Owners of campers and small boats with two batteries need one hand-turned battery selector switch. It decides what feeds the starter and the on-board loads: neither battery, the first, the second, or both. Its setting must be plain at a glance, and each position must hold by itself.

Changing between batteries must not interrupt the supply. Either battery must be reachable from off without passing through the other. Engine and heavy loads are stopped before the switch is turned off.

It sits near the batteries, in damp air and spray, sometimes with fuel vapour about, so sparks must be shut in. A dropped tool must not reach the terminals. Cables, 14 mm thick, may arrive from any side. The system is 12 to 48 V DC. The switch sells as a low-priced accessory.

| Need | Target or limit |
|---|---|
| Volume | 100,000 a year |
| Works cost | 6 euros at most |
| Overall size | 80 x 80 mm on the wall, 85 mm deep at most |
| Mass | 250 g at most |
| Current, with 50 mm² cable | 200 A continuous, 300 A for five minutes |
| Open gap in off, battery to load and battery to battery | 3 mm at least |
| Effort to turn, for life | 1.5 N·m at most |
| Surrounding air | -40 to 50 °C |
| Protection of the switching parts | IP54 |
| Cable lugs | M8, two on a terminal, 7 mm thick together, tightened to 7 N·m |
| Mounting | four M5 screws on a 55 mm square, or behind a panel with a 52 mm hole |

The designer's answer:

**What 200 A asks of the metal**

I aim at 8 A/mm², so the path needs 200 / 8 = 25 mm² of copper. Brass conducts about a quarter as well. A brass contact 10 mm wide would have to be some 10 mm thick, where copper needs 2.5 mm. Studs, link and moving contact are therefore tinned copper. The M8 nuts are brass, and the one under each lug is only 5 mm thick.

At 200 A I expect the terminals to run some 80 K above the air, so about 130 °C in 50 °C air. The plastics round them are glass-filled and flame retardant.

**One knob and one moving plate**

Two simple on-off switches side by side would do the selecting. But two knobs in a 52 mm panel hole get 26 mm each, and they need a fourth stud. One rotary switch with three studs is smaller and cheaper.

A fan-shaped copper plate turns with the knob. The heads of the two battery studs are its fixed contacts, which saves a joint in each battery's path. The third, common stud carries a copper link, 13 x 2 mm, that reaches to the axis. The plate always presses on it there.

Since loads are stopped first, one break in each path is enough.

**Terminals behind the contacts**

The contact chamber is 57 mm across outside. An M8 nut is 15 mm over its corners, so studs on opposite sides of the chamber would need 57 + 2 x 15 = 87 mm, over the 80 allowed. All three on one side would fit, but then cables could not leave freely on any side.

I put the studs behind the chamber, 15.5 mm from the axis, and spend depth instead. The body is 69 mm square and the whole switch 75.7 mm deep.

Each stud is 21.5 mm long behind the terminal plate. Retaining nut, spring washer and cable nut take 5 + 2 + 6.8 mm, which leaves 7.7 mm for lugs. The retaining nut seats on a copper shoulder that passes through the plate, so no plastic lies in the clamped joint. Hexagon pockets in the plate take the tightening torque, and three 14 mm ribs part the lugs.

**Three feet, and a fourth for changing over**

A plate stands firmly on three points. Mine has a lobe on the axis and one at each end of a 90° arc of 13 mm radius, each under its own spring. An end lobe without a battery head beneath it rests on a plastic land at the same level. Each spring is pressed 2.3 mm at about 10.6 N/mm, so it gives about 25 N.

A fourth lobe in the middle of the arc keeps the supply alive. A lobe's flat touches a battery face until it is about 23.3° from the stud. The lobes stand 45° apart, so the next one touches about 1.6° before the last one leaves.

There is no end stop. From off, a quarter turn one way gives battery 1, and a quarter turn the other way gives battery 2.

**A click that finishes the turn**

A half-turned switch is a poor contact, so the detent should drive the knob home. Two 8 mm balls run on a crown cam with four valleys, whose flanks meet in crests with no flat between. Round the carrier's disc there is only 3.7 mm to the chamber wall, too little for these balls. The cam therefore stands under the knob, 14 mm from the axis.

Each detent spring gives about 24 N in a valley (6.4 mm at 3.8 N/mm) and 44 N on a crest, about 5.1 mm higher. Near the crest the cam rises 0.46 mm per mm, so the balls ask 2 x 44 x 0.46 x 14 = 570 N·mm. Friction comes on top.

**Shutting in the spark**

Sealing the whole box would mean glands for thick cables on any of four sides. I seal only the chamber. A 52 x 1.5 mm O-ring lies between housing and terminal plate, squeezed 23%. A 12 x 1.5 mm ring on the shaft is squeezed 20%. Studs and plate screws pass inside the large ring, so they are set in sealant.

Outside the chamber, a back cover and four equal side panels keep tools off the studs. A panel left out for one 14 mm cable would leave some 30 mm of its 44.5 mm opening free, so every panel stays in. Break lines, with about 0.5 mm of plastic left behind them, part it into nine strips 4.8 mm wide. The fitter snaps out three for each cable, which gives it 14.4 mm, and three cables take all nine. Before its nut is tightened, a lug can swing on its stud to meet the nearest strips. The strips run out at the panel's front edge, so the panel slides in from behind over cables already bolted on. The break lines make its mould dearer.

**Made 100,000 times for 6 euros**

The plastic pieces are injection moulded, and the cost aim rules out slides in the housing's mould. Its cable openings and panel grooves run out at the back, the cam faces forward, and the shaft seal's gland opens into the chamber. Coring it from behind to walls of about 2.3 mm also serves the mass limit.

- Housing, panels and cover are flame-retardant PA6-GF30.
- The carrier has its shaft moulded on, in the same grade. A separate metal shaft would add a piece and a joint.
- The knob is PA6-GF30, hollow, with 2 mm walls.
- The terminal plate is PBT-GF30, which takes up little water and so keeps its size and insulation in damp air.
- The badge is ASA, with the pointer sunk in it.
- Studs are cold headed with rolled threads, which wastes little copper. Contact and link are stamped from strip.
- The dial is die-cut from self-adhesive film.
- The springs are coiled from stainless wire.

Balls, O-rings, the PTFE thrust washer, nuts, washers and screws are bought. One 2.9 x 13 mm screw serves in all six places.

**Putting it together**

1. Stick the dial on the housing. Fit the shaft O-ring, then the carrier with its thrust washer, from behind.
2. Lay the greased balls in the cam. Press on the knob with its springs, drive its screw and bond the badge over it.
3. Turn the housing over and drop in contact springs and moving contact.
4. Set the studs in the terminal plate, rivet the link, tighten the retaining nuts and lay in the large O-ring.
5. Screw the plate down, then add washers, cable nuts, panels and cover.

Two unlike flats let the knob on one way only, and uneven screw spacing does the same for the plate. The pointer cannot be fitted wrong. The round dial film has nothing to key it, so a fixture must set its angle.

**Against the brief**

The model still lacks every change that I call for below before release.

- Volume: not shown. Moulding, heading and stamping suit it, but mould cycles and assembly time must be worked out.
- Cost: not costed; pieces, moulds and assembly must be priced against the 6 euros before release. Served by moulds without slides, four equal panels, the moulded shaft, stud heads used as contacts, and one screw size.
- Size: met, 69 x 69 x 75.7 mm of the 80 x 80 x 85 allowed.
- Mass: met, 220 g as drawn, of 250.
- Current: to be tested. The conductors have 25 mm² or more, but each lobe touches on a flat only about 2.5 mm across, and heat will concentrate there. 300 A makes 1.5² = 2.25 times the heat of 200 A; how hot the switch gets in five minutes of it must be worked out.
- Heat at the terminals, a weak spot: missed by my estimate, and to be tested. At 200 A I estimate 82 K above the air with 50 mm² cable; thinner cable will run hotter. In 50 °C air that is 132 °C, and common battery cable stands 105 °C at most, so its insulation could burn. Before release the lobes must have less contact resistance, though not by stronger springs, which would stiffen the turn, and the copper be thicker; how much is still to be worked out, within the 30 g left.
- Gap in off: met, 4.5 mm between battery and common parts, still over 3 with all play taken up, and 8 mm between the batteries.
- Unbroken supply: to be tested, as the overlap is small; what play and wear leave of it must be worked out first.
- Effort: missed at the end of life. I estimate 0.85 to 1.0 N·m greased, but 1.5 to 1.7 with the grease gone, when the knob must also be turned home by hand. Before release balls and contacts must be made to slide more easily without grease, and a life test must show that a dry switch stays under 1.5 N·m and runs home.
- Air temperature, IP54 and safety in fuel vapour: to be tested. Common nitrile, as on the shaft, stiffens below about -30 °C, and the large ring's silicone swells in fuel, so both rings first need another rubber, such as a low-temperature grade of FKM, as fluorosilicone wears fast on a turning shaft.
- Lugs: met for room, 7.7 mm. The 7 N·m is to be tested; the common stud's head, only 2.5 mm high, presses its pocket hardest.
- Mounting: met, with 5.5 mm holes on 55 mm, a 51.8 mm boss and a 41.5 mm knob.
- Setting at a glance: open. The badge has its pointer, but the dial's marks aren't in the model yet and must be drawn.
- Holding each position: in a valley the balls resist about 2 x 24 x 0.65 x 14 = 440 N·mm; to be tested under vibration.

I accept some weak spots. The switch must not break heavy loads. Within about 6° of a crest the knob can stay where it is left, with a breaking contact open by only about 1 mm. This weak spot I do not accept: before release the crests must be made sharper and the balls slide more easily, by how much is still to be worked out. Panels and cover are not watertight, and where strips are snapped out a small tool can still slip in beside the cables: the slot is up to 18 mm high and a cable only 14, which lets a tool about 6 mm thick past at a corner. That gap I do not accept, as a shorted battery can start a fire: before release a trial with real lugs, one and two on a terminal, must show how high they hold the cables and whether these clear the panel's foot, and the slots must then be made to close round them. On a wall, the cables must be bolted on before the switch is fixed, because the cover is at the back.

design.py (build123d, millimetres) builds the pieces and their assembly, and ends with product, the parts list, where each made piece names the folder of its shop programs. Its other words: bodies: what moves as one, the first standing still; joins: how the copies of a body hold; joints: a tree, each at 0 in the pose drawn; holds_by: the pair that keeps a setting, or hand, or load; followers: pushed along until they touch; springs: their two ends; order: each copy with the way it comes from, and how far; show: about six seconds of the product at work; stands: false if it is held, hung or bolted down; mounted: what a wall, door or bench holds; set: formed after fitting; yearly: how many are made in a year; spec: the ratings, loads, sizes and flows of such a product.

FILE: design.py
"""Rotary battery selector switch: OFF, 1, both, 2. It carries 200 A continuously and 300 A intermittently, at 12 to 48 V DC.
Like others of its kind it is an off-load isolator: engine and heavy loads are stopped before it is turned to OFF."""
from math import hypot, radians, sqrt, tan

from build123d import *

# The switch's own frame: z along the shaft from the back face, y up. Names that end in _Z are levels in it.

DRAFT, WALL, PLAY, CLOSE, CRUSH, ROOT_R = 0.6, 2.3, 0.15, 0.1, 0.05, 0.5

# Housing
BODY, CORNER_R, SIDE_DRAFT, EDGE_R, FACE_Z = 69, 7, 2.2, 1.2, 41
SLOPE = [(23.6, FACE_Z), (31, 36.8), (38, 29.6), (48, 24.4)]  # the face along a diagonal: distance from the axis, level
BEVEL = [(0, 37.5), (7, 37), (14, 32.6), (21, 27.8), (28, 25), (35, 24.7)]  # its lower edge: distance along a side, level
BEVEL_RISE = 1.4  # for each mm inward
RING_R, RING_RISE, BOSS_D, BOSS_Z = 28.5, 0.3, 51.8, 47.2  # the boss passes a 52 mm panel hole
DIAL_D, DIAL_BORE, DIAL_T, DIAL_Z = 48.4, 39, 0.5, 46
FIX_PITCH, FIX_D, COUNTERBORE_D, COUNTERBORE_Z = 55, 5.5, 9.6, 21  # M5 clearance holes, ISO 273
NOTCH_AT, NOTCH_D, NOTCH_W, NOTCH_Z, NOTCH_FLOOR = 31.2, 5.2, 3.8, 29, 1.7
BEAD_D, BEAD_AT, BEAD_Z = 1.4, (32.3, 2.2), 36.5  # at the notches' mouths
WINDOW_W, WINDOW_Z, WINDOW_RISE, WINDOW_R, PANEL_SINK = 44.5, 19.5, 4.5, 2.5, 0.4
LIP, GROOVE_AT, TONGUE, TONGUE_Z = 1.2, 31.1, 1.4, 16  # grooves for the side panels
NUB_Z, NUB_CRUSH, GATE_D, GATE_Z = 13, 0.08, 3, 4
STRIPS, STRIP_W, SNAP_Z, SNAP_W, SNAP_T = 9, 4.8, 6, 1.2, 0.7  # a side panel's strips: three come out for each cable
LEG_D, LEG_BORE, LEG_BORE_Z = 12.4, 8.2, 18
COVER_T, COVER_GAP, SPIGOT_D, SPIGOT_H = 2, 0.7, 7.8, 3
CHAMBER_R, PLATE_Z, CEILING_Z = 25.6, 27, 44
HUB_D, HUB_BORE, HUB_Z, HUB_ROOT = 16, 12.25, 56, 1.5
SCREW_D, SCREW_L, PILOT_D, SCREW_HOLE, SCREW_BOSS = 2.9, 13, 2.4, 3.2, 6
SCREW_R, SCREW_ANGLES = 23.5, (-15, 80, 147, -113)  # uneven, so that the plate fits one way only

# Knob and badge
KNOB_D, KNOB_Z, KNOB_H, KNOB_DRAFT, DOME_R, GRIP_EDGE, KNOB_BLEND = 41.5, 48, 28, 2, 60, 1.2, 0.8
GRIP = [(0, 13.5), (4, 13), (8, 11.4), (12, 8.7), (16, 5.7), (20, 3.4), (24, 1.8)]  # distance along the grip, half width
FLANK = [(-0.4, 30), (0.6, 19), (3.4, 12.5), (10, 7)]  # outward from the grip's edge, height
POINTER_R, POINTER_DEPTH = 3.5, 0.7  # the flute at the pointing end
BADGE_W, BADGE_L, BADGE_T, BADGE_SINK = 19.4, 28, 1.4, 0.3
ARROW_W, ARROW_H, ARROW_AT, ARROW_DEPTH = 5, 4.3, 6.9, 0.4
KNOB_WALL, KNOB_RIB, KNOB_RIB_Z, END_PLAY, WELL_D = 2, 1.2, 60.5, 0.4, 7.5
PEG_D, PEG_AT, PEG_L = 2, (6.5, 7.3), 2.5

# Detent, under the knob
BALL_D, DETENT_R, TOWER_D, CAM_W, CAM_Z, CAM_PLAY, CREST_R = 8, 14, 11.2, 2.6, 46.3, 0.4, 1
CAM = [(0, 0), (15, 2.4), (30, 4.4), (45, 6.1)]  # degrees from a position, rise: it flattens as the spring's force grows
DETENT_D, DETENT_WIRE, DETENT_FITTED, DETENT_FREE = 7.6, 1, 17, 23.4

# Carrier and seals
SHAFT_D, SHAFT_CORE, SHAFT_Z = 12, 6, 66.5
DRIVE_D, DRIVE_FLATS, CRUSH_D, CRUSH_PITCH = 10.4, (-3.2, 4.2), 1, 4.4  # unlike flats, so that the knob fits one way only
CARRIER_D, CARRIER_T, THRUST_D, THRUST_BORE, THRUST_T = 39.8, 3, 18, 12.5, 0.5
CUP_WALL, CUP_WEB, CUP_PLAY, CUP_FLOOR, CUP_CLEAR, FLOAT = 1.3, 2, 0.25, 1.3, 0.6, 0.8
SPRING_D, SPRING_WIRE, SPRING_FREE = 7.5, 1, 9.7  # on free springs the contact already lies 1 mm deep in its seat
CORD, GLAND_DEPTH, GLAND_W, SEAL_BORE, SEAL_DEPTH = 1.5, 1.2, 2.1, 52, 1.15  # metric O-rings, squeezed 20 and 23%

# Terminals and contacts
STUD_D, STUD_PITCH, STUD_L, STUD_TIP = 8, 1.25, 21.5, 0.8  # M8, 7 N m; each takes two tube lugs of 50 mm2, 7 mm together
STUD_R, STUD_ANGLE, SHOULDER_D, NECK_R = 15.5, 48, 10.5, 0.2
RELIEF_D = 6.4  # clears the minor diameter of an M8 nut, so that the retaining nut runs up to the shoulder
HEAD_AF, HEAD_H, HEAD_FACE, HEAD_CHAMFER, COMMON_H = 13, 4, 10, 1, 2.5
THIN_NUT_H, NUT_H, WASHER_D, WASHER_BORE, WASHER_T = 5, 6.8, 14.8, 8.8, 2  # DIN 936, ISO 4032, DIN 127 B
PLATE_D, PLATE_T, REGISTER_H, COLLAR = 60, 3, 3, 2.2
TRACK_W, TRACK_DROP, LAND_Y, LAND_RAMP = 3.6, 0.5, -8, 4
RIB_T, RIB_H, RIB_L = 1.8, 14, 19
LINK_T, LINK_TIP, RIVET_D, RIVET_SINK = 2, 3, 7, 0.8
CONTACT_T, CONTACT_W, WAIST_R, ARC_R, ARC_ANGLE = 2.5, 10, 4, 13, 90
LOBE_H, LOBE_W, LOBE_SLOPE, LOBE_R = 1.5, 9, 35, 1

# Sizes that follow
HALF, HEAD_CORNER = BODY / 2, HEAD_AF / sqrt(3)
UPSET_R, STUD_TOP = HEAD_CORNER + CLOSE, PLATE_T + HEAD_H
CARRIER_Z, CONTACT_Z, WELL_Z, STUD_Z = CEILING_Z - THRUST_T, PLATE_Z + HEAD_H, SHAFT_Z + WALL, PLATE_Z - PLATE_T
RIB_Z, LINK_Z, CUP_Z, BACK_Z = STUD_Z - RIB_H, CONTACT_Z - LINK_T, CONTACT_Z + CUP_CLEAR, CONTACT_Z + LOBE_H + CONTACT_T
DIMPLE_R, DIMPLE_EDGE = LOBE_R + CONTACT_T, LOBE_W / 2 + LOBE_R * tan(radians(LOBE_SLOPE / 2))
SPRING_Z = BACK_Z - DIMPLE_R + sqrt(DIMPLE_R**2 - (DIMPLE_EDGE - SPRING_D / 2) ** 2)
SPRING_FITTED = CARRIER_Z - CUP_FLOOR - SPRING_Z
CREST_Z = CAM_Z + CAM[-1][1]
BALL_Z = CAM_Z + CLOSE + BALL_D / 2 * hypot(1, CAM[1][1] / (DETENT_R * radians(CAM[1][0])))
DETENT_Z = BALL_Z + sqrt((BALL_D / 2) ** 2 - (DETENT_D / 2 - DETENT_WIRE) ** 2)
DETENT_LIFT = CREST_Z + BALL_D / 2 - BALL_Z
CORE_TOP = SHAFT_Z - CARRIER_Z - SCREW_L - WALL
PEG_END = KNOB_H - BADGE_SINK - BADGE_T - PEG_L
ARC = CenterArc((0, 0), ARC_R, 270 - ARC_ANGLE / 2, ARC_ANGLE)
DETENT_Y = (DETENT_R, -DETENT_R)
SPRING_SPOTS = [Vector(), ARC @ 0, ARC @ 1]
SCREW_SPOTS = [Vector(0, SCREW_R).rotate(Axis.Z, angle) for angle in SCREW_ANGLES]
STUD_SPOTS = [Rot(Z=angle) * Pos(0, STUD_R) for angle in (STUD_ANGLE, -STUD_ANGLE, 180)]  # 1, 2, common
NUT_SPOTS = [Pos(Z=STUD_Z) * spot * Rot(X=180) for spot in STUD_SPOTS]
TERMINAL_CROWN = [(UPSET_R, STUD_TOP - HEAD_CHAMFER), (HEAD_FACE / 2, STUD_TOP), (0, STUD_TOP)]
COMMON_CROWN = [(UPSET_R, STUD_TOP - LINK_T), (RIVET_D / 2, STUD_TOP - LINK_T), (RIVET_D / 2, STUD_TOP - RIVET_SINK),
                (RIVET_D / 2 + RIVET_SINK - CLOSE, STUD_TOP - CLOSE), (0, STUD_TOP - CLOSE)]
LOW = (Align.CENTER, Align.CENTER, Align.MIN)


def level(z):
    return Plane.XY.offset(z)


def lean(height, angle=DRAFT):
    return abs(height) * tan(radians(angle))


def both_sides(points):
    return [(-a, b) for a, b in points[:0:-1]] + points


def edges_at(builder, z):
    return builder.edges().filter_by(lambda e: all(abs((e @ k).Z - z) < 0.01 for k in (0, 0.5, 1)))


def post(d, z0, z1, draft=DRAFT):
    """A round post or core pin, d across at z0, that narrows toward z1."""
    with BuildPart() as part:
        with BuildSketch(Plane.XZ):
            Polygon((0, z0), (d / 2, z0), (d / 2 - lean(z1 - z0, draft), z1), (0, z1), align=None)
        revolve(axis=Axis.Z)
    return part.part


def ring(r, width, z0, z1):
    """A round rib or groove about the axis, so wide at z1, that widens toward z0."""
    with BuildPart() as part:
        with BuildSketch(Plane.XZ):
            root = width / 2 + lean(z1 - z0)
            Polygon((r - root, z0), (r + root, z0), (r + width / 2, z1), (r - width / 2, z1), align=None)
        revolve(axis=Axis.Z)
    return part.part


def drafted_square(inset, top):
    """The housing's outline, inset by so much, from the back face up."""
    with BuildPart() as part:
        with BuildSketch():
            RectangleRounded(BODY - 2 * inset, BODY - 2 * inset, CORNER_R - inset)
        extrude(amount=top, taper=SIDE_DRAFT)
    return part.part


def shoulders(inset):
    """The square body: its face is high at the middle of each side and falls to the corners."""
    with BuildPart() as scoop:
        with BuildSketch(Plane.XZ):
            with BuildLine():
                fall = Spline([(u - inset / 2, z - inset) for u, z in SLOPE], tangents=[(1, 0), (4, -1)])
                Polyline(fall @ 1, ((fall @ 1).X, BOSS_Z), ((fall @ 0).X, BOSS_Z), fall @ 0)
            make_face()
        extrude(amount=HALF, both=True)
    with BuildPart() as part:
        add(drafted_square(inset, FACE_Z - inset))
        with PolarLocations(0, 4, 45):
            add(scoop.part, mode=Mode.SUBTRACT)
    return part.part


def window(inset):
    """The arched cable opening in the lower side."""
    x, z = WINDOW_W / 2 - inset, WINDOW_Z - inset
    with BuildPart() as part:
        with BuildSketch(Plane.XZ.offset(GROOVE_AT)) as opening:
            with BuildLine():
                arch = ThreePointArc((lean(z) - x, z), (0, z + WINDOW_RISE), (x - lean(z), z))
                Polyline(arch @ 1, (x, 0), (-x, 0), arch @ 0)
            make_face()
            fillet(opening.vertices().group_by(Axis.Y)[-1], WINDOW_R - inset)
        extrude(amount=CORNER_R)
    return part.part


def slab(inside, outside, width, top):
    """A strip along the lower side: its outer face is parallel to the housing's, the others have draft."""
    with BuildPart() as part:
        for z in (0, top):
            x, near, far = width / 2 - lean(z), inside + lean(z), outside - lean(z, SIDE_DRAFT)
            with BuildSketch(level(z)):
                Polygon((-x, -far), (x, -far), (x, -near), (-x, -near), align=None)
        loft(ruled=True)
    return part.part


def detent_cam():
    """A grooved crown with a valley for each position. Its flanks meet in crests, so the knob runs on or back when it is let go."""
    with BuildPart() as flanks:
        for angle, rise in CAM:
            with BuildSketch(Plane.XZ.rotated((0, 0, angle))):
                with Locations((DETENT_R, CAM_Z + rise + BALL_D / 2 + PLAY)):
                    Circle(BALL_D / 2 + PLAY)
        loft()
        mirror(about=Plane.XZ)
    with BuildPart() as cam:
        add(ring(DETENT_R, CAM_W, DIAL_Z, CREST_Z + CREST_R))
        with PolarLocations(0, 4):
            add(flanks.part, mode=Mode.SUBTRACT)
        fillet(cam.edges().filter_by(lambda e: e.length < 2 * CAM_W and abs((e @ 0.5).Z - CREST_Z) < CLOSE), CREST_R)
    return cam.part


def housing_outside():
    """The housing before it is cored out from behind."""
    with BuildPart() as bevel:
        with BuildSketch(Plane.XZ.offset(HALF)):
            with BuildLine():
                arch = Spline([(x, z - BEVEL_RISE) for x, z in both_sides(BEVEL)])
                Polyline(arch @ 1, ((arch @ 1).X, BOSS_Z), ((arch @ 0).X, BOSS_Z), arch @ 0)
            make_face()
        extrude(amount=2 * CORNER_R, dir=(0, 1, BEVEL_RISE))
    with BuildPart() as bead:
        add(post(BEAD_D, NOTCH_Z, BEAD_Z))
        fillet(edges_at(bead, BEAD_Z), ROOT_R)
    with BuildPart() as part:
        add(shoulders(0))
        rim = [e for e in part.edges() if all(p.Z > WINDOW_Z and max(abs(p.X), abs(p.Y)) > NOTCH_AT for p in (e @ 0, e @ 1))]
        fillet(rim, EDGE_R)
        with PolarLocations(0, 4):
            add(bevel.part, mode=Mode.SUBTRACT)
        with BuildSketch(Plane.XZ) as boss:  # ring, boss and the dial's recess
            Polygon((0, NOTCH_Z), (RING_R + lean(FACE_Z - NOTCH_Z), NOTCH_Z), (RING_R, FACE_Z - RING_RISE / 2), (BOSS_D / 2, FACE_Z + RING_RISE),
                    (BOSS_D / 2 - lean(BOSS_Z - FACE_Z), BOSS_Z), (DIAL_D / 2 + PLAY, BOSS_Z), (DIAL_D / 2 + PLAY, DIAL_Z), (0, DIAL_Z), align=None)
            fillet([v for v in boss.vertices() if v.Y > NOTCH_Z and v.X > CHAMBER_R], ROOT_R)
        revolve(axis=Axis.Z)
        add([post(HUB_D, DIAL_Z, HUB_Z), post(HUB_D + 2 * HUB_ROOT, DIAL_Z, DIAL_Z + 2 * HUB_ROOT, 45)])  # under the knob
        add(detent_cam())
        with GridLocations(FIX_PITCH, FIX_PITCH, 2, 2):
            add(post(COUNTERBORE_D, COUNTERBORE_Z, FACE_Z, -DRAFT), mode=Mode.SUBTRACT)
        with BuildSketch(level(NOTCH_Z)):  # keyhole notches
            with PolarLocations(NOTCH_AT, 4):
                Circle(NOTCH_D / 2)
                Rectangle(NOTCH_D, NOTCH_W, align=(Align.MIN, Align.CENTER))
        extrude(amount=BOSS_Z - NOTCH_Z, taper=-DRAFT, mode=Mode.SUBTRACT)
        with PolarLocations(0, 4):
            with Locations(BEAD_AT, (BEAD_AT[0], -BEAD_AT[1])):
                add(bead.part)
    return part.part


def make_housing():
    with BuildPart() as gallery:  # the room round chamber, legs and notches
        add(shoulders(WALL))
        add(post(2 * (RING_R - PLAY), PLATE_Z, FACE_Z, -DRAFT), mode=Mode.SUBTRACT)
        with GridLocations(FIX_PITCH, FIX_PITCH, 2, 2):
            add(post(LEG_D, 0, FACE_Z, -2 * DRAFT), mode=Mode.SUBTRACT)
        with BuildSketch(level(NOTCH_Z - NOTCH_FLOOR)):
            with PolarLocations(NOTCH_AT, 4):
                Rectangle(NOTCH_D + WALL, NOTCH_W + 2 * WALL)
        extrude(amount=FACE_Z - PLATE_Z, taper=-DRAFT, mode=Mode.SUBTRACT)
    with BuildPart() as chamber:  # the contact chamber and its screw bosses
        add(post(2 * CHAMBER_R, PLATE_Z, FACE_Z - WALL))
        add(post(BOSS_D - 2 * WALL, FACE_Z - WALL, CEILING_Z))
        fillet(edges_at(chamber, CEILING_Z), 2 * ROOT_R)
        with Locations(*SCREW_SPOTS):
            add(post(SCREW_BOSS, PLATE_Z, CEILING_Z, -DRAFT), mode=Mode.SUBTRACT)
    with BuildPart() as housing:
        add(housing_outside())
        add([gallery.part, chamber.part, drafted_square(LIP, COVER_T)], mode=Mode.SUBTRACT)
        with PolarLocations(0, 4):
            add(window(0), mode=Mode.SUBTRACT)
            add(slab(GROOVE_AT, HALF - LIP, WINDOW_W + 2 * TONGUE, TONGUE_Z), mode=Mode.SUBTRACT)
        with GridLocations(FIX_PITCH, FIX_PITCH, 2, 2):
            add(post(LEG_BORE, COVER_T, LEG_BORE_Z), mode=Mode.SUBTRACT)
            add(post(FIX_D, COUNTERBORE_Z, LEG_BORE_Z, -DRAFT), mode=Mode.SUBTRACT)
        with Locations(*SCREW_SPOTS):
            add(post(PILOT_D, PLATE_Z, CEILING_Z), mode=Mode.SUBTRACT)
        add(post(HUB_BORE, CARRIER_Z, HUB_Z), mode=Mode.SUBTRACT)
        add(post(SHAFT_D + 2 * GLAND_DEPTH, CEILING_Z, CEILING_Z + GLAND_W, 0), mode=Mode.SUBTRACT)
    return housing.part


def make_side_panel():
    near, far, width = GROOVE_AT + lean(NUB_Z), HALF - LIP - lean(NUB_Z, SIDE_DRAFT), WINDOW_W + 2 * (TONGUE - PLAY)
    with BuildPart() as nubs:  # they wedge in the grooves, so that the panel stays while the cover is off
        with Locations((0, -(near + far) / 2, NUB_Z)):
            with GridLocations(WINDOW_W + TONGUE - 2 * lean(NUB_Z), 0, 2, 1):
                Sphere((far - near) / 2 + NUB_CRUSH)
        add(slab(GROOVE_AT - LIP, HALF, width, TONGUE_Z - PLAY), mode=Mode.INTERSECT)
    with BuildPart() as panel:
        add(window(PLAY))
        add(slab(GROOVE_AT + PLAY, HALF - PANEL_SINK, BODY, NOTCH_Z), mode=Mode.INTERSECT)
        add(slab(GROOVE_AT + PLAY, HALF - LIP - PLAY, width, TONGUE_Z - PLAY))  # tongues
        add(nubs.part)
        with Locations(Pos(0, -GROOVE_AT - CLOSE, GATE_Z) * Rot(X=90)):  # pad on which the sprue is cut
            Cylinder(GATE_D / 2, ROOT_R, align=LOW)
        add(drafted_square(LIP, COVER_T), mode=Mode.SUBTRACT)  # rebate for the cover
        with BuildSketch(Plane.XZ.offset(GROOVE_AT + PLAY + SNAP_T)):  # break lines, open at the front edge
            with Locations((0, SNAP_Z)):
                Rectangle(STRIPS * STRIP_W, SNAP_W, align=(Align.CENTER, Align.MIN))
                with GridLocations(STRIP_W, 0, STRIPS + 1, 1):
                    Rectangle(SNAP_W, NOTCH_Z - SNAP_Z, align=(Align.CENTER, Align.MIN))
        extrude(amount=HALF - GROOVE_AT, mode=Mode.SUBTRACT)
    return panel.part


def make_back_cover():
    with BuildPart() as cover:
        add(drafted_square(LIP + COVER_GAP, COVER_T))
        with GridLocations(FIX_PITCH, FIX_PITCH, 2, 2):
            add(post(SPIGOT_D, COVER_T, COVER_T + SPIGOT_H))  # rings that locate in the legs
        chamfer(cover.edges().group_by(Axis.Z)[-1], 2 * PLAY)
        with GridLocations(FIX_PITCH, FIX_PITCH, 2, 2):
            add(post(FIX_D + 2 * PLAY, COVER_T + SPIGOT_H, 0), mode=Mode.SUBTRACT)
        add(post(WELL_D + 2 * COVER_T, COVER_T, RIB_Z))  # well for its screw, which seats on the terminal plate's post
        fillet(edges_at(cover, COVER_T).sort_by_distance((0, 0, 0))[0], ROOT_R)
        add(post(WELL_D, 0, RIB_Z - COVER_T), mode=Mode.SUBTRACT)
        Hole(SCREW_HOLE / 2)
    return cover.part


def make_dial_ring():
    with BuildPart() as dial:
        Cylinder(DIAL_D / 2, DIAL_T, align=LOW)
        Hole(DIAL_BORE / 2)
    return dial.part


def dome(sink):
    """What lies so deep under the knob's domed top."""
    r, ball = DIAL_D / 2, DOME_R - sink
    with BuildPart() as part:
        with BuildSketch(Plane.YZ):
            with BuildLine():
                crown = RadiusArc((0, KNOB_H - sink), (r, KNOB_H - DOME_R + sqrt(ball**2 - r**2)), ball)
                Polyline(crown @ 1, (r, 0), (0, 0), crown @ 0)
            make_face()
        revolve(axis=Axis.Z)
    return part.part


def grip(inset, sink):
    """Skirt and grip, with a scoop for the fingers at each side."""
    with BuildPart() as scoop:
        for y, x in both_sides(GRIP):
            with BuildSketch(Plane.XZ.offset(y)):
                with BuildLine():
                    flank = Spline([(x + out - inset, z - inset / 2) for out, z in FLANK])
                    Polyline(flank @ 1, (KNOB_D, (flank @ 1).Y), (KNOB_D, (flank @ 0).Y), flank @ 0)
                make_face()
        loft()
    with BuildPart() as part:
        add(post(KNOB_D - 2 * inset, 0, KNOB_H + 1, KNOB_DRAFT), rotation=(0, 0, 90))
        add(dome(sink), mode=Mode.INTERSECT)
        with PolarLocations(0, 2):
            add(scoop.part, mode=Mode.SUBTRACT)
    return part.part


def oval(grow, top, bottom):
    """The badge's outline between two depths under the dome."""
    with BuildPart() as part:
        with BuildSketch():
            Ellipse(BADGE_W / 2 + grow, BADGE_L / 2 + grow)
        extrude(amount=2 * KNOB_H)
        add(dome(top), mode=Mode.INTERSECT)
        add(dome(bottom), mode=Mode.SUBTRACT)
    return part.part


def drive(grow, z0, z1, draft=DRAFT):
    """The shaft's end, with the two flats that key the knob."""
    with BuildPart() as part:
        with BuildSketch(level(z0)):
            Circle(DRIVE_D / 2 + grow)
            with Locations((0, sum(DRIVE_FLATS) / 2)):
                Rectangle(HUB_D, DRIVE_FLATS[1] - DRIVE_FLATS[0] + 2 * grow, mode=Mode.INTERSECT)
        extrude(amount=z1 - z0, taper=draft)
    return part.part

def knob_outside():
    """The knob before it is cored out from behind."""
    with BuildPart() as part:
        add(grip(0, 0))
        chamfer(part.faces().filter_by(GeomType.SPHERE).edges().sort_by(SortBy.LENGTH)[-2:], GRIP_EDGE)
        fillet(part.faces().filter_by(GeomType.CONE).edges().filter_by(lambda e: (e @ 0.5).Z > 1), KNOB_BLEND)
        with Locations(Pos(0, POINTER_DEPTH - POINTER_R - KNOB_D / 2) * Rot(X=-KNOB_DRAFT)):
            Cylinder(POINTER_R, 3 * KNOB_H, mode=Mode.SUBTRACT)
        add(oval(PLAY, -1, BADGE_SINK + BADGE_T), mode=Mode.SUBTRACT)
        add(post(WELL_D, WELL_Z - KNOB_Z, KNOB_H, -DRAFT), mode=Mode.SUBTRACT)  # for the screw
    return part.part

def make_knob():
    hub, end, floor = HUB_Z + END_PLAY - KNOB_Z, SHAFT_Z - KNOB_Z, DETENT_Z + DETENT_FITTED - KNOB_Z
    with BuildPart() as hollow:  # round the hub, two ribs and the detent's towers
        add(grip(KNOB_WALL, BADGE_SINK + BADGE_T + KNOB_WALL))
        add(drive(WALL, hub, KNOB_H, -DRAFT), mode=Mode.SUBTRACT)
        with BuildSketch(level(KNOB_RIB_Z - KNOB_Z)):
            Rectangle(KNOB_RIB, 2 * DETENT_R)
        extrude(amount=KNOB_H, taper=-DRAFT, mode=Mode.SUBTRACT)
        with PolarLocations(DETENT_R, 2, 90):
            add(post(TOWER_D, 0, KNOB_H, -DRAFT), mode=Mode.SUBTRACT)
    with BuildPart() as knob:
        add(knob_outside())
        add([hollow.part, drive(CLOSE, hub, end)], mode=Mode.SUBTRACT)
        with Locations((0, DRIVE_FLATS[0] - CRUSH_D / 2 + CRUSH), (0, DRIVE_FLATS[1] + CRUSH_D / 2 - CRUSH)):
            with GridLocations(CRUSH_PITCH, 0, 2, 1):  # crush ribs take up the play on both flats
                add(post(CRUSH_D, hub, end, -DRAFT))
        with PolarLocations(DETENT_R, 2, 90):  # bores for balls and springs, slotted to straddle the cam
            add(post(BALL_D + 4 * CLOSE, 0, floor), mode=Mode.SUBTRACT)
        add(ring(DETENT_R, CAM_W + 2 * CAM_PLAY, 0, CREST_Z + END_PLAY + CAM_PLAY - KNOB_Z), mode=Mode.SUBTRACT)
        Hole(SCREW_HOLE / 2)
        with Locations((*PEG_AT, KNOB_RIB_Z - KNOB_Z)):
            Cylinder(PEG_D / 2 + PLAY, KNOB_H, align=LOW, mode=Mode.SUBTRACT)
    return knob.part


def make_badge():
    with BuildPart() as arrow:  # the index by which the dial is read
        with BuildSketch():
            Polygon((-ARROW_W / 2, -ARROW_AT), (0, -ARROW_AT - ARROW_H), (ARROW_W / 2, -ARROW_AT), align=None)
        extrude(amount=KNOB_H)
        add(dome(BADGE_SINK + ARROW_DEPTH), mode=Mode.SUBTRACT)
    with BuildPart() as badge:
        add(oval(0, BADGE_SINK, BADGE_SINK + BADGE_T))
        add(arrow.part, mode=Mode.SUBTRACT)
        with Locations((*PEG_AT, PEG_END)):  # lets it in one way round only
            Cylinder(PEG_D / 2, PEG_L, align=LOW)
    return badge.part


def contact_outline(grow):
    """A fan: the arc, and a waisted stem to the axis."""
    with BuildSketch() as fan:
        SlotArc(ARC, CONTACT_W + 2 * WAIST_R)
        Circle(CONTACT_W / 2 + WAIST_R)
        offset(amount=grow - WAIST_R)
    return fan.sketch


def make_carrier():
    """Disc, shaft and the contact's seat with its three spring pockets in one. The disc's front face is z = 0."""
    journal, end, rim = HUB_Z - END_PLAY - CARRIER_Z, SHAFT_Z - CARRIER_Z, CUP_Z - CARRIER_Z
    with BuildPart() as carrier:
        add(post(CARRIER_D, -CARRIER_T, 0))
        add(post(SHAFT_D, 0, journal))
        chamfer(carrier.edges().sort_by(Axis.Z)[-1], 1, 0.5)  # leads the O-ring on
        add(drive(0, journal, end))
        chamfer(edges_at(carrier, end), ROOT_R)
        with BuildSketch(level(-CARRIER_T)):
            add(contact_outline(CUP_PLAY + CUP_WALL))
        extrude(amount=rim + CARRIER_T, taper=DRAFT)
        fillet(edges_at(carrier, -CARRIER_T).filter_by(lambda e: e.length < 2 * CARRIER_D), ROOT_R / 2)
        with BuildSketch(level(rim)):  # the contact floats in this seat, whose walls turn it
            add(contact_outline(CUP_PLAY))
        extrude(amount=BACK_Z + FLOAT - CUP_Z, taper=DRAFT, mode=Mode.SUBTRACT)
        with Locations(*SPRING_SPOTS):
            add(post(SPRING_D + 2 * PLAY, -CUP_FLOOR, rim, -DRAFT), mode=Mode.SUBTRACT)
        with BuildSketch(level(-CARRIER_T)):  # cored out between the springs
            add(contact_outline(-CUP_WALL))
            with Locations(*SPRING_SPOTS):
                Circle(SPRING_D / 2 + CUP_WEB + CUP_WALL, mode=Mode.SUBTRACT)
            offset(amount=CUP_WALL)
        extrude(amount=rim + CARRIER_T, taper=-DRAFT, mode=Mode.SUBTRACT)
        add([post(SHAFT_CORE, -CARRIER_T, CORE_TOP), post(PILOT_D, end, end - SCREW_L)], mode=Mode.SUBTRACT)
    return carrier.part


def embossed(depth):
    """All that lies on the springs' side of a layer of the moving contact: depth 0 is its face, CONTACT_T its back."""
    flat, width = LOBE_H + depth, LOBE_W - 2 * lean(depth, LOBE_SLOPE / 2)
    with BuildPart() as part:
        with Locations((0, 0, flat)):
            Box(BODY, BODY, BODY, align=LOW)
        with BuildSketch(level(flat)):
            with Locations(*SPRING_SPOTS, ARC @ 0.5):
                Circle(width / 2)
        extrude(amount=-LOBE_H, taper=90 - LOBE_SLOPE)
        fillet(edges_at(part, depth), LOBE_R + CONTACT_T - depth)
        fillet(edges_at(part, flat).filter_by(GeomType.LINE, reverse=True), LOBE_R + depth)
    return part.part


def make_moving_contact():
    """In each position it stands on three lobes, each under its own spring: one on the common link, two on battery studs or
    on the plate's lands. The fourth lobe, in the middle of the arc, keeps a battery connected between 1, both and 2."""
    with BuildPart() as contact:
        with BuildSketch():
            add(contact_outline(0))
        extrude(amount=LOBE_H + CONTACT_T)
        add(embossed(0), mode=Mode.INTERSECT)
        add(embossed(CONTACT_T), mode=Mode.SUBTRACT)
    return contact.part


def make_common_link():
    """It is riveted on the common stud's head, and reaches to the axis at the level of the battery studs' faces."""
    with BuildPart() as link:
        with BuildSketch():
            SlotCenterPoint((0, -(STUD_R + LINK_TIP) / 2), (0, -LINK_TIP), HEAD_AF)
        extrude(amount=LINK_T)
        with Locations(Pos(Z=LINK_T) * STUD_SPOTS[2]):
            CounterSinkHole(RIVET_D / 2, RIVET_D / 2 + RIVET_SINK, counter_sink_angle=90)
    return link.part


def stud(seat, crown):
    """Thread, relief, shoulder, and from the level of seat a hexagon head that ends in the outline crown.
    The shoulder, z = 0, passes through the plate: the retaining nut seats on it, so that no plastic lies in the lug's joint."""
    r, root = STUD_D / 2, RELIEF_D / 2
    with BuildPart() as part:
        with BuildSketch(Plane.XZ) as section:
            Polygon((0, -STUD_L), (r - STUD_TIP, -STUD_L), (r, STUD_TIP - STUD_L), (r, -STUD_PITCH), (root, -STUD_PITCH), (root, 0),
                    (SHOULDER_D / 2, 0), (SHOULDER_D / 2, seat), (UPSET_R, seat), *crown, align=None)
            fillet([section.vertices().sort_by_distance(p)[0] for p in ((root, 0), (SHOULDER_D / 2, seat))], NECK_R)
        revolve(axis=Axis.Z)
        with BuildSketch():
            RegularPolygon(HEAD_CORNER, 6)
        extrude(amount=STUD_L, both=True, mode=Mode.INTERSECT)
    return part.part


def make_terminal_stud():
    """The face of its head is a battery's fixed contact."""
    return stud(PLATE_T, TERMINAL_CROWN)


def make_common_stud():
    """Its spigot is upset into the link's countersink, and ends just under the link's face."""
    return stud(STUD_TOP - LINK_T - COMMON_H, COMMON_CROWN)


def make_terminal_plate():
    """The face that shuts the chamber is z = 0."""
    pocket, link, track = HEAD_AF / 2 + CLOSE, LINK_Z - PLATE_Z, HEAD_H - TRACK_DROP
    with BuildPart() as plate:
        add(post(PLATE_D, -PLATE_T, REGISTER_H))
        add(post(2 * RING_R, 0, REGISTER_H, -3), mode=Mode.SUBTRACT)  # register on the chamber's rim, open at the housing's notches
        with BuildSketch():
            with PolarLocations(RING_R, 4):
                Rectangle(NOTCH_D, NOTCH_W + 3 * WALL)
        extrude(amount=REGISTER_H, taper=-3, mode=Mode.SUBTRACT)
        with BuildSketch():  # groove for the O-ring
            Circle(SEAL_BORE / 2 + GLAND_W)
            Circle(SEAL_BORE / 2, mode=Mode.SUBTRACT)
        extrude(amount=-SEAL_DEPTH, mode=Mode.SUBTRACT)
        with BuildSketch():  # the insulating track, and collars round the heads
            Circle(ARC_R + TRACK_W / 2)
            Circle(ARC_R - TRACK_W / 2, mode=Mode.SUBTRACT)
            with Locations(*STUD_SPOTS):
                RegularPolygon(pocket + COLLAR, 6, major_radius=False)
        extrude(amount=HEAD_H, taper=DRAFT)
        fillet(edges_at(plate, 0).filter_by(lambda e: (e @ 0).length < CHAMBER_R), ROOT_R)
        with BuildSketch(Plane.YZ):  # the track falls round the batteries' heads; beyond LAND_Y it carries the idle lobes level with them
            Polygon((LAND_Y, HEAD_H), (LAND_Y + LAND_RAMP, track), (RING_R, track), (RING_R, HEAD_H), align=None)
        extrude(amount=RING_R, both=True, mode=Mode.SUBTRACT)
        with BuildSketch():  # a rib under the link
            SlotCenterPoint((0, -STUD_R / 2), (0, 0), RIB_T)
        extrude(amount=link, taper=DRAFT)
        with BuildSketch(level(-PLATE_T)):  # ribs between the lugs
            with PolarLocations(RIB_L / 2, 3, 90):
                Rectangle(RIB_L, RIB_T)
        extrude(amount=-RIB_H, taper=DRAFT)
        add(post(SCREW_BOSS, RIB_Z - PLATE_Z, -PLATE_T, -DRAFT))  # post for the cover's screw
        fillet(edges_at(plate, -PLATE_T).filter_by(lambda e: (e @ 0).length < CHAMBER_R), ROOT_R)
        for spot, floor in zip(STUD_SPOTS, (0, 0, link - COMMON_H)):  # pockets that keep the studs from turning
            with BuildSketch(level(floor)):
                with Locations(spot):
                    RegularPolygon(pocket, 6, major_radius=False)
            extrude(amount=HEAD_H - floor, taper=-DRAFT, mode=Mode.SUBTRACT)
        with BuildSketch(level(link)):  # channel for the link
            Rectangle(2 * pocket, STUD_R, align=(Align.CENTER, Align.MAX))
        extrude(amount=LINK_T, taper=-DRAFT, mode=Mode.SUBTRACT)
        add(post(PILOT_D, RIB_Z - PLATE_Z, -PLATE_T), mode=Mode.SUBTRACT)
        with Locations(*STUD_SPOTS):
            Hole(SHOULDER_D / 2 + PLAY)
        with Locations(*SCREW_SPOTS):
            Hole(SCREW_HOLE / 2)
    return plate.part


def make_spring(d, wire, length):
    with BuildPart() as spring:
        Cylinder(d / 2, length, align=LOW)
        Hole(d / 2 - wire)
    return spring.part


def make_thrust_washer():
    with BuildPart() as washer:
        Cylinder(THRUST_D / 2, THRUST_T, align=LOW)
        Hole(THRUST_BORE / 2)
    return washer.part


def make_ball():
    with BuildPart() as ball:
        Sphere(BALL_D / 2)
    return ball.part


def make_o_ring(bore):
    with BuildPart() as ring:
        Torus((bore + CORD) / 2, CORD / 2)
    return ring.part


def make_nut(height):
    with BuildPart() as nut:
        Cylinder(UPSET_R, height, align=LOW)
        chamfer(nut.edges().filter_by(GeomType.CIRCLE), 1)
        with BuildSketch():
            RegularPolygon(HEAD_CORNER, 6)
            Circle(STUD_D / 2, mode=Mode.SUBTRACT)
        extrude(amount=height, mode=Mode.INTERSECT)
    return nut.part


def make_spring_washer():
    with BuildPart() as washer:
        Cylinder(WASHER_D / 2, WASHER_T, align=LOW)
        Hole(WASHER_BORE / 2)
        with Locations(Location((WASHER_D / 2, 0, WASHER_T / 2), (30, 0, 0))):
            Box(WASHER_D, 0.5, 4 * WASHER_T, mode=Mode.SUBTRACT)
    return washer.part


def make_screw():
    head_r, head_h, point = 2.75, 2.4, 2.3
    with BuildPart() as screw:
        add([post(2 * head_r, 0, head_h, 0), post(SCREW_D, 0, point - SCREW_L, 0), post(SCREW_D, point - SCREW_L, -SCREW_L, 26)])
        chamfer(edges_at(screw, head_h), 1)
        with BuildSketch(level(head_h)):
            with PolarLocations(0, 2, 0, 180):
                Rectangle(SCREW_D, 0.7)
        extrude(amount=-1.5, mode=Mode.SUBTRACT)
    return screw.part


if __name__ == "__main__":
    wall = Location((0, 0, HALF), (90, 0, 0))  # the switch hangs on a wall and faces -y
    panel, terminal, screw, ball = make_side_panel(), make_terminal_stud(), make_screw(), make_ball()
    thin_nut, washer, nut = make_nut(THIN_NUT_H), make_spring_washer(), make_nut(NUT_H)
    contact_spring = make_spring(SPRING_D, SPRING_WIRE, SPRING_FITTED)
    detent_spring = make_spring(DETENT_D, DETENT_WIRE, DETENT_FITTED)
    assembly = Compound(children=[
        wall * make_housing(),  # Housing-1
        *[wall * Rot(Z=90 * k) * panel for k in range(4)],  # Side panel
        wall * make_back_cover(),  # Back cover-1
        wall * Pos(Z=RIB_Z - COVER_T) * Rot(X=180) * screw,  # Cover screw-1
        wall * Pos(Z=DIAL_Z) * make_dial_ring(),  # Dial ring-1
        wall * Pos(Z=KNOB_Z) * make_knob(),  # Knob-1
        wall * Pos(Z=KNOB_Z) * make_badge(),  # Badge-1
        wall * Pos(Z=WELL_Z) * screw,  # Knob screw, thread lock-1
        wall * Pos(Z=CARRIER_Z) * make_carrier(),  # Carrier-1
        wall * Pos(Z=CARRIER_Z) * make_thrust_washer(),  # Thrust washer-1
        wall * Pos(Z=CEILING_Z + GLAND_W / 2) * make_o_ring(SHAFT_D),  # Shaft O-ring-1
        *[wall * Pos(0, y, BALL_Z) * ball for y in DETENT_Y],  # Detent ball
        *[wall * Pos(0, y, DETENT_Z) * detent_spring for y in DETENT_Y],  # Detent spring
        *[wall * Pos(p.X, p.Y, SPRING_Z) * contact_spring for p in SPRING_SPOTS],  # Contact spring
        wall * Pos(Z=CONTACT_Z) * make_moving_contact(),  # Moving contact-1
        wall * Pos(Z=PLATE_Z) * make_terminal_plate(),  # Terminal plate-1
        wall * Pos(Z=PLATE_Z - SEAL_DEPTH / 2) * make_o_ring(SEAL_BORE),  # Chamber O-ring-1
        *[wall * Pos(p.X, p.Y, STUD_Z) * Rot(X=180) * screw for p in SCREW_SPOTS],  # Plate screw
        wall * Pos(Z=LINK_Z) * make_common_link(),  # Common link-1
        *[wall * Pos(Z=STUD_Z) * spot * terminal for spot in STUD_SPOTS[:2]],  # Terminal stud
        wall * Pos(Z=STUD_Z) * STUD_SPOTS[2] * make_common_stud(),  # Common stud-1
        *[wall * spot * thin_nut for spot in NUT_SPOTS],  # Retaining nut
        *[wall * spot * Pos(Z=THIN_NUT_H) * washer for spot in NUT_SPOTS],  # Spring washer
        *[wall * spot * Pos(Z=THIN_NUT_H + WASHER_T) * nut for spot in NUT_SPOTS],  # Cable nut
    ])


def at(x, y, z):
    """A point of the switch's frame in the product's."""
    return [x, -z, HALF + y]


def copies(name, count):
    return [f"{name}-{k + 1}" for k in range(count)]


FRONT, REAR = [0, -1, 0], [0, 1, 0]
BLACK_NYLON = {"material": "PA6-GF30 V0", "finish": "#2e3030 plastic"}
TINNED_COPPER = {"material": "copper", "finish": "tin"}
TINNED_BRASS = {"material": "brass, tinned", "finish": "tin"}
SPRING_STEEL = {"material": "stainless spring steel 301", "finish": "stainless steel"}
STAINLESS = {"material": "stainless steel 316", "finish": "stainless steel"}
STUD_THREAD = [{"male": True, "d": STUD_D, "pitch": STUD_PITCH, "from": [0, 0, -STUD_PITCH], "to": [0, 0, -STUD_L]}]
STUDS = [*copies("Terminal stud", 2), "Common stud-1"]

product = {
    "name": "Battery selector switch",
    "yearly": 100000,
    "pieces": {
        "Housing": {"folder": "housing", **BLACK_NYLON},
        "Side panel": {"folder": "side_panel", **BLACK_NYLON},
        "Back cover": {"folder": "back_cover", **BLACK_NYLON},
        "Dial ring": {"folder": "dial_ring", "material": "PC", "finish": "#1c7a40 plastic"},
        "Knob": {"folder": "knob", "material": "PA6-GF30", "finish": "#d4102a plastic"},
        "Badge": {"folder": "badge", "material": "ASA", "finish": "#dcd6d2 plastic"},
        "Carrier": {"folder": "carrier", "material": "PA6-GF30 V0", "finish": "#c0281e plastic"},
        "Terminal plate": {"folder": "terminal_plate", "material": "PBT-GF30 V0", "finish": "#e4e2d4 plastic"},
        "Moving contact": {"folder": "moving_contact", **TINNED_COPPER},
        "Common link": {"folder": "common_link", **TINNED_COPPER},
        "Terminal stud": {"folder": "terminal_stud", "threads": STUD_THREAD, **TINNED_COPPER},
        "Common stud": {"folder": "common_stud", "threads": STUD_THREAD, "set": True, **TINNED_COPPER},
        "Contact spring": {"folder": "contact_spring", **SPRING_STEEL},
        "Detent spring": {"folder": "detent_spring", **SPRING_STEEL},
        "Detent ball": {"bought": f"BALL {BALL_D}", **STAINLESS},
        "Thrust washer": {"bought": f"PTFE washer {THRUST_BORE} x {THRUST_D} x {THRUST_T}", "material": "PTFE", "finish": "white plastic", "grams": 0.15},
        "Shaft O-ring": {"bought": f"ORING {SHAFT_D}x{CORD}", "material": "rubber NBR", "finish": "black rubber"},
        "Chamber O-ring": {"bought": f"ORING {SEAL_BORE}x{CORD}", "material": "silicone", "finish": "#c8502c rubber"},
        "Knob screw, thread lock": {"bought": f"TAPPING {SCREW_D}x{SCREW_L}", **STAINLESS},
        "Plate screw": {"bought": f"TAPPING {SCREW_D}x{SCREW_L}", **STAINLESS},
        "Cover screw": {"bought": f"TAPPING {SCREW_D}x{SCREW_L}", **STAINLESS},
        "Retaining nut": {"bought": "thin hexagon nut M8, DIN 936, 13 x 5", "grams": 3.9, **TINNED_BRASS,
                          "threads": [{"male": False, "d": STUD_D, "pitch": STUD_PITCH, "from": [0, 0, 0], "to": [0, 0, THIN_NUT_H]}]},
        "Cable nut": {"bought": "ISO4032 M8", **TINNED_BRASS},
        "Spring washer": {"bought": "spring lock washer M8, DIN 127 B, 8.1 x 14.8 x 2", "grams": 1.6, **STAINLESS},
    },
    "bodies": {
        "frame": ["Housing-1"],
        "rotor": ["Knob-1", "Badge-1", "Knob screw, thread lock-1", "Carrier-1", "Thrust washer-1",
                  *copies("Contact spring", 3), *copies("Detent spring", 2)],
        "contact": ["Moving contact-1"],
        "ball 1": ["Detent ball-1"],
        "ball 2": ["Detent ball-2"],
    },
    "joins": [
        ["Dial ring-1", "Housing-1", "glue"],  # the film is self-adhesive
        ["Badge-1", "Knob-1", "glue"],
        ["Knob-1", "Carrier-1", "press"],
        *[[copy, "Housing-1", "press"] for copy in copies("Side panel", 4)],
        ["Common stud-1", "Common link-1", "stake"],
        *[[copy, "Terminal plate-1", "glue"]  # sealant shuts each hole inside the O-ring; nuts and threads carry the load
          for copy in STUDS + copies("Plate screw", 4)],
    ],
    "joints": [
        {"name": "select", "type": "hinge", "on": "frame", "moves": "rotor",  # 0 OFF, 90 battery 1, 180 both, 270 battery 2, and on round
         "at": at(0, 0, CARRIER_Z), "axis": REAR, "holds_by": ["Detent ball-1", "Housing-1"]},  # both balls hold it
        {"name": "float", "type": "slide", "on": "rotor", "moves": "contact",  # it also rocks, by up to 3 degrees
         "at": at(0, 0, BACK_Z), "axis": FRONT, "range": [0, FLOAT]},
        *[{"name": f"detent {k}", "type": "slide", "on": "rotor", "moves": f"ball {k}", "at": at(0, y, BALL_Z), "axis": FRONT,
           "range": [0, DETENT_LIFT]} for k, y in enumerate(DETENT_Y, 1)],
    ],
    "followers": [
        {"joint": "float", "between": ["Moving contact-1", "Common link-1"], "toward": -1},  # it rests on the studs' heads and the lands too
        *[{"joint": f"detent {k}", "between": [f"Detent ball-{k}", "Housing-1"], "toward": -1} for k in (1, 2)],
    ],
    "springs": [
        *[{"copy": f"Contact spring-{k}", "from": ["contact", at(p.X, p.Y, SPRING_Z)], "to": ["rotor", at(p.X, p.Y, SPRING_Z + SPRING_FITTED)]}
          for k, p in enumerate(SPRING_SPOTS, 1)],
        *[{"copy": f"Detent spring-{k}", "from": [f"ball {k}", at(0, y, DETENT_Z)], "to": ["rotor", at(0, y, DETENT_Z + DETENT_FITTED)]}
          for k, y in enumerate(DETENT_Y, 1)],
    ],

    "order": [  # balls, shaft and contacts are greased as they go in
        {"put": ["Housing-1"]},
        {"put": ["Dial ring-1"], "from": FRONT, "travel": 15},
        {"put": ["Shaft O-ring-1"], "from": REAR, "travel": 60},
        {"group": "rotor", "steps": [{"put": ["Carrier-1"]}, {"put": ["Thrust washer-1"], "from": FRONT, "travel": 25}]},
        {"put": ["@rotor"], "from": REAR, "travel": 70},
        {"put": copies("Detent ball", 2), "from": FRONT, "travel": 25},  # they lie in two valleys of the cam
        {"group": "knob", "steps": [{"put": ["Knob-1"]}, {"put": copies("Detent spring", 2), "from": REAR, "travel": 25}]},
        {"put": ["@knob"], "from": FRONT, "travel": 25},
        {"put": ["Knob screw, thread lock-1"], "from": FRONT, "travel": 25},  # from here on the carrier is held against its washer
        {"put": ["Badge-1"], "from": FRONT, "travel": 10},
        {"put": copies("Contact spring", 3), "from": REAR, "travel": 45},
        {"put": ["Moving contact-1"], "from": REAR, "travel": 40},
        {"group": "terminals", "steps": [
            {"put": ["Terminal plate-1"]},
            {"put": STUDS, "from": FRONT, "travel": 30},
            {"put": ["Common link-1"], "from": FRONT, "travel": 10},  # staked in its channel, with an anvil under the stud's shoulder
            {"put": copies("Retaining nut", 3), "from": REAR, "travel": 25},
            {"put": ["Chamber O-ring-1"], "from": FRONT, "travel": 10},
        ]},
        {"put": ["@terminals"], "from": REAR, "travel": 35},
        {"put": copies("Plate screw", 4), "from": REAR, "travel": 40},
        {"put": copies("Spring washer", 3), "from": REAR, "travel": 25},
        {"put": copies("Cable nut", 3), "from": REAR, "travel": 25},
        {"put": copies("Side panel", 4), "from": REAR, "travel": 30},
        {"put": ["Back cover-1"], "from": REAR, "travel": 15},
        {"put": ["Cover screw-1"], "from": REAR, "travel": 25},
    ],
    "show": [{"move": {"select": angle}, "seconds": 1.5} for angle in (90, 180, 270, 360)],
    "stands": False,
    "mounted": ["Housing-1"],
    "spec": {
        "size": [BODY, KNOB_Z + KNOB_H - BADGE_SINK, BODY], "volts": 48, "use": "vehicle", "celsius": [-40, 50],
        "grams": 220,
        "ip": 54,  # of the contact chamber; cover and panels only guard the terminals
        "mates": [*[[copy, "M8"] for copy in STUDS], ["Housing-1", f"holes {FIX_PITCH}"]],
        "loads": [{"joint": "select", "newton_metres": 1.5}],
    },
}
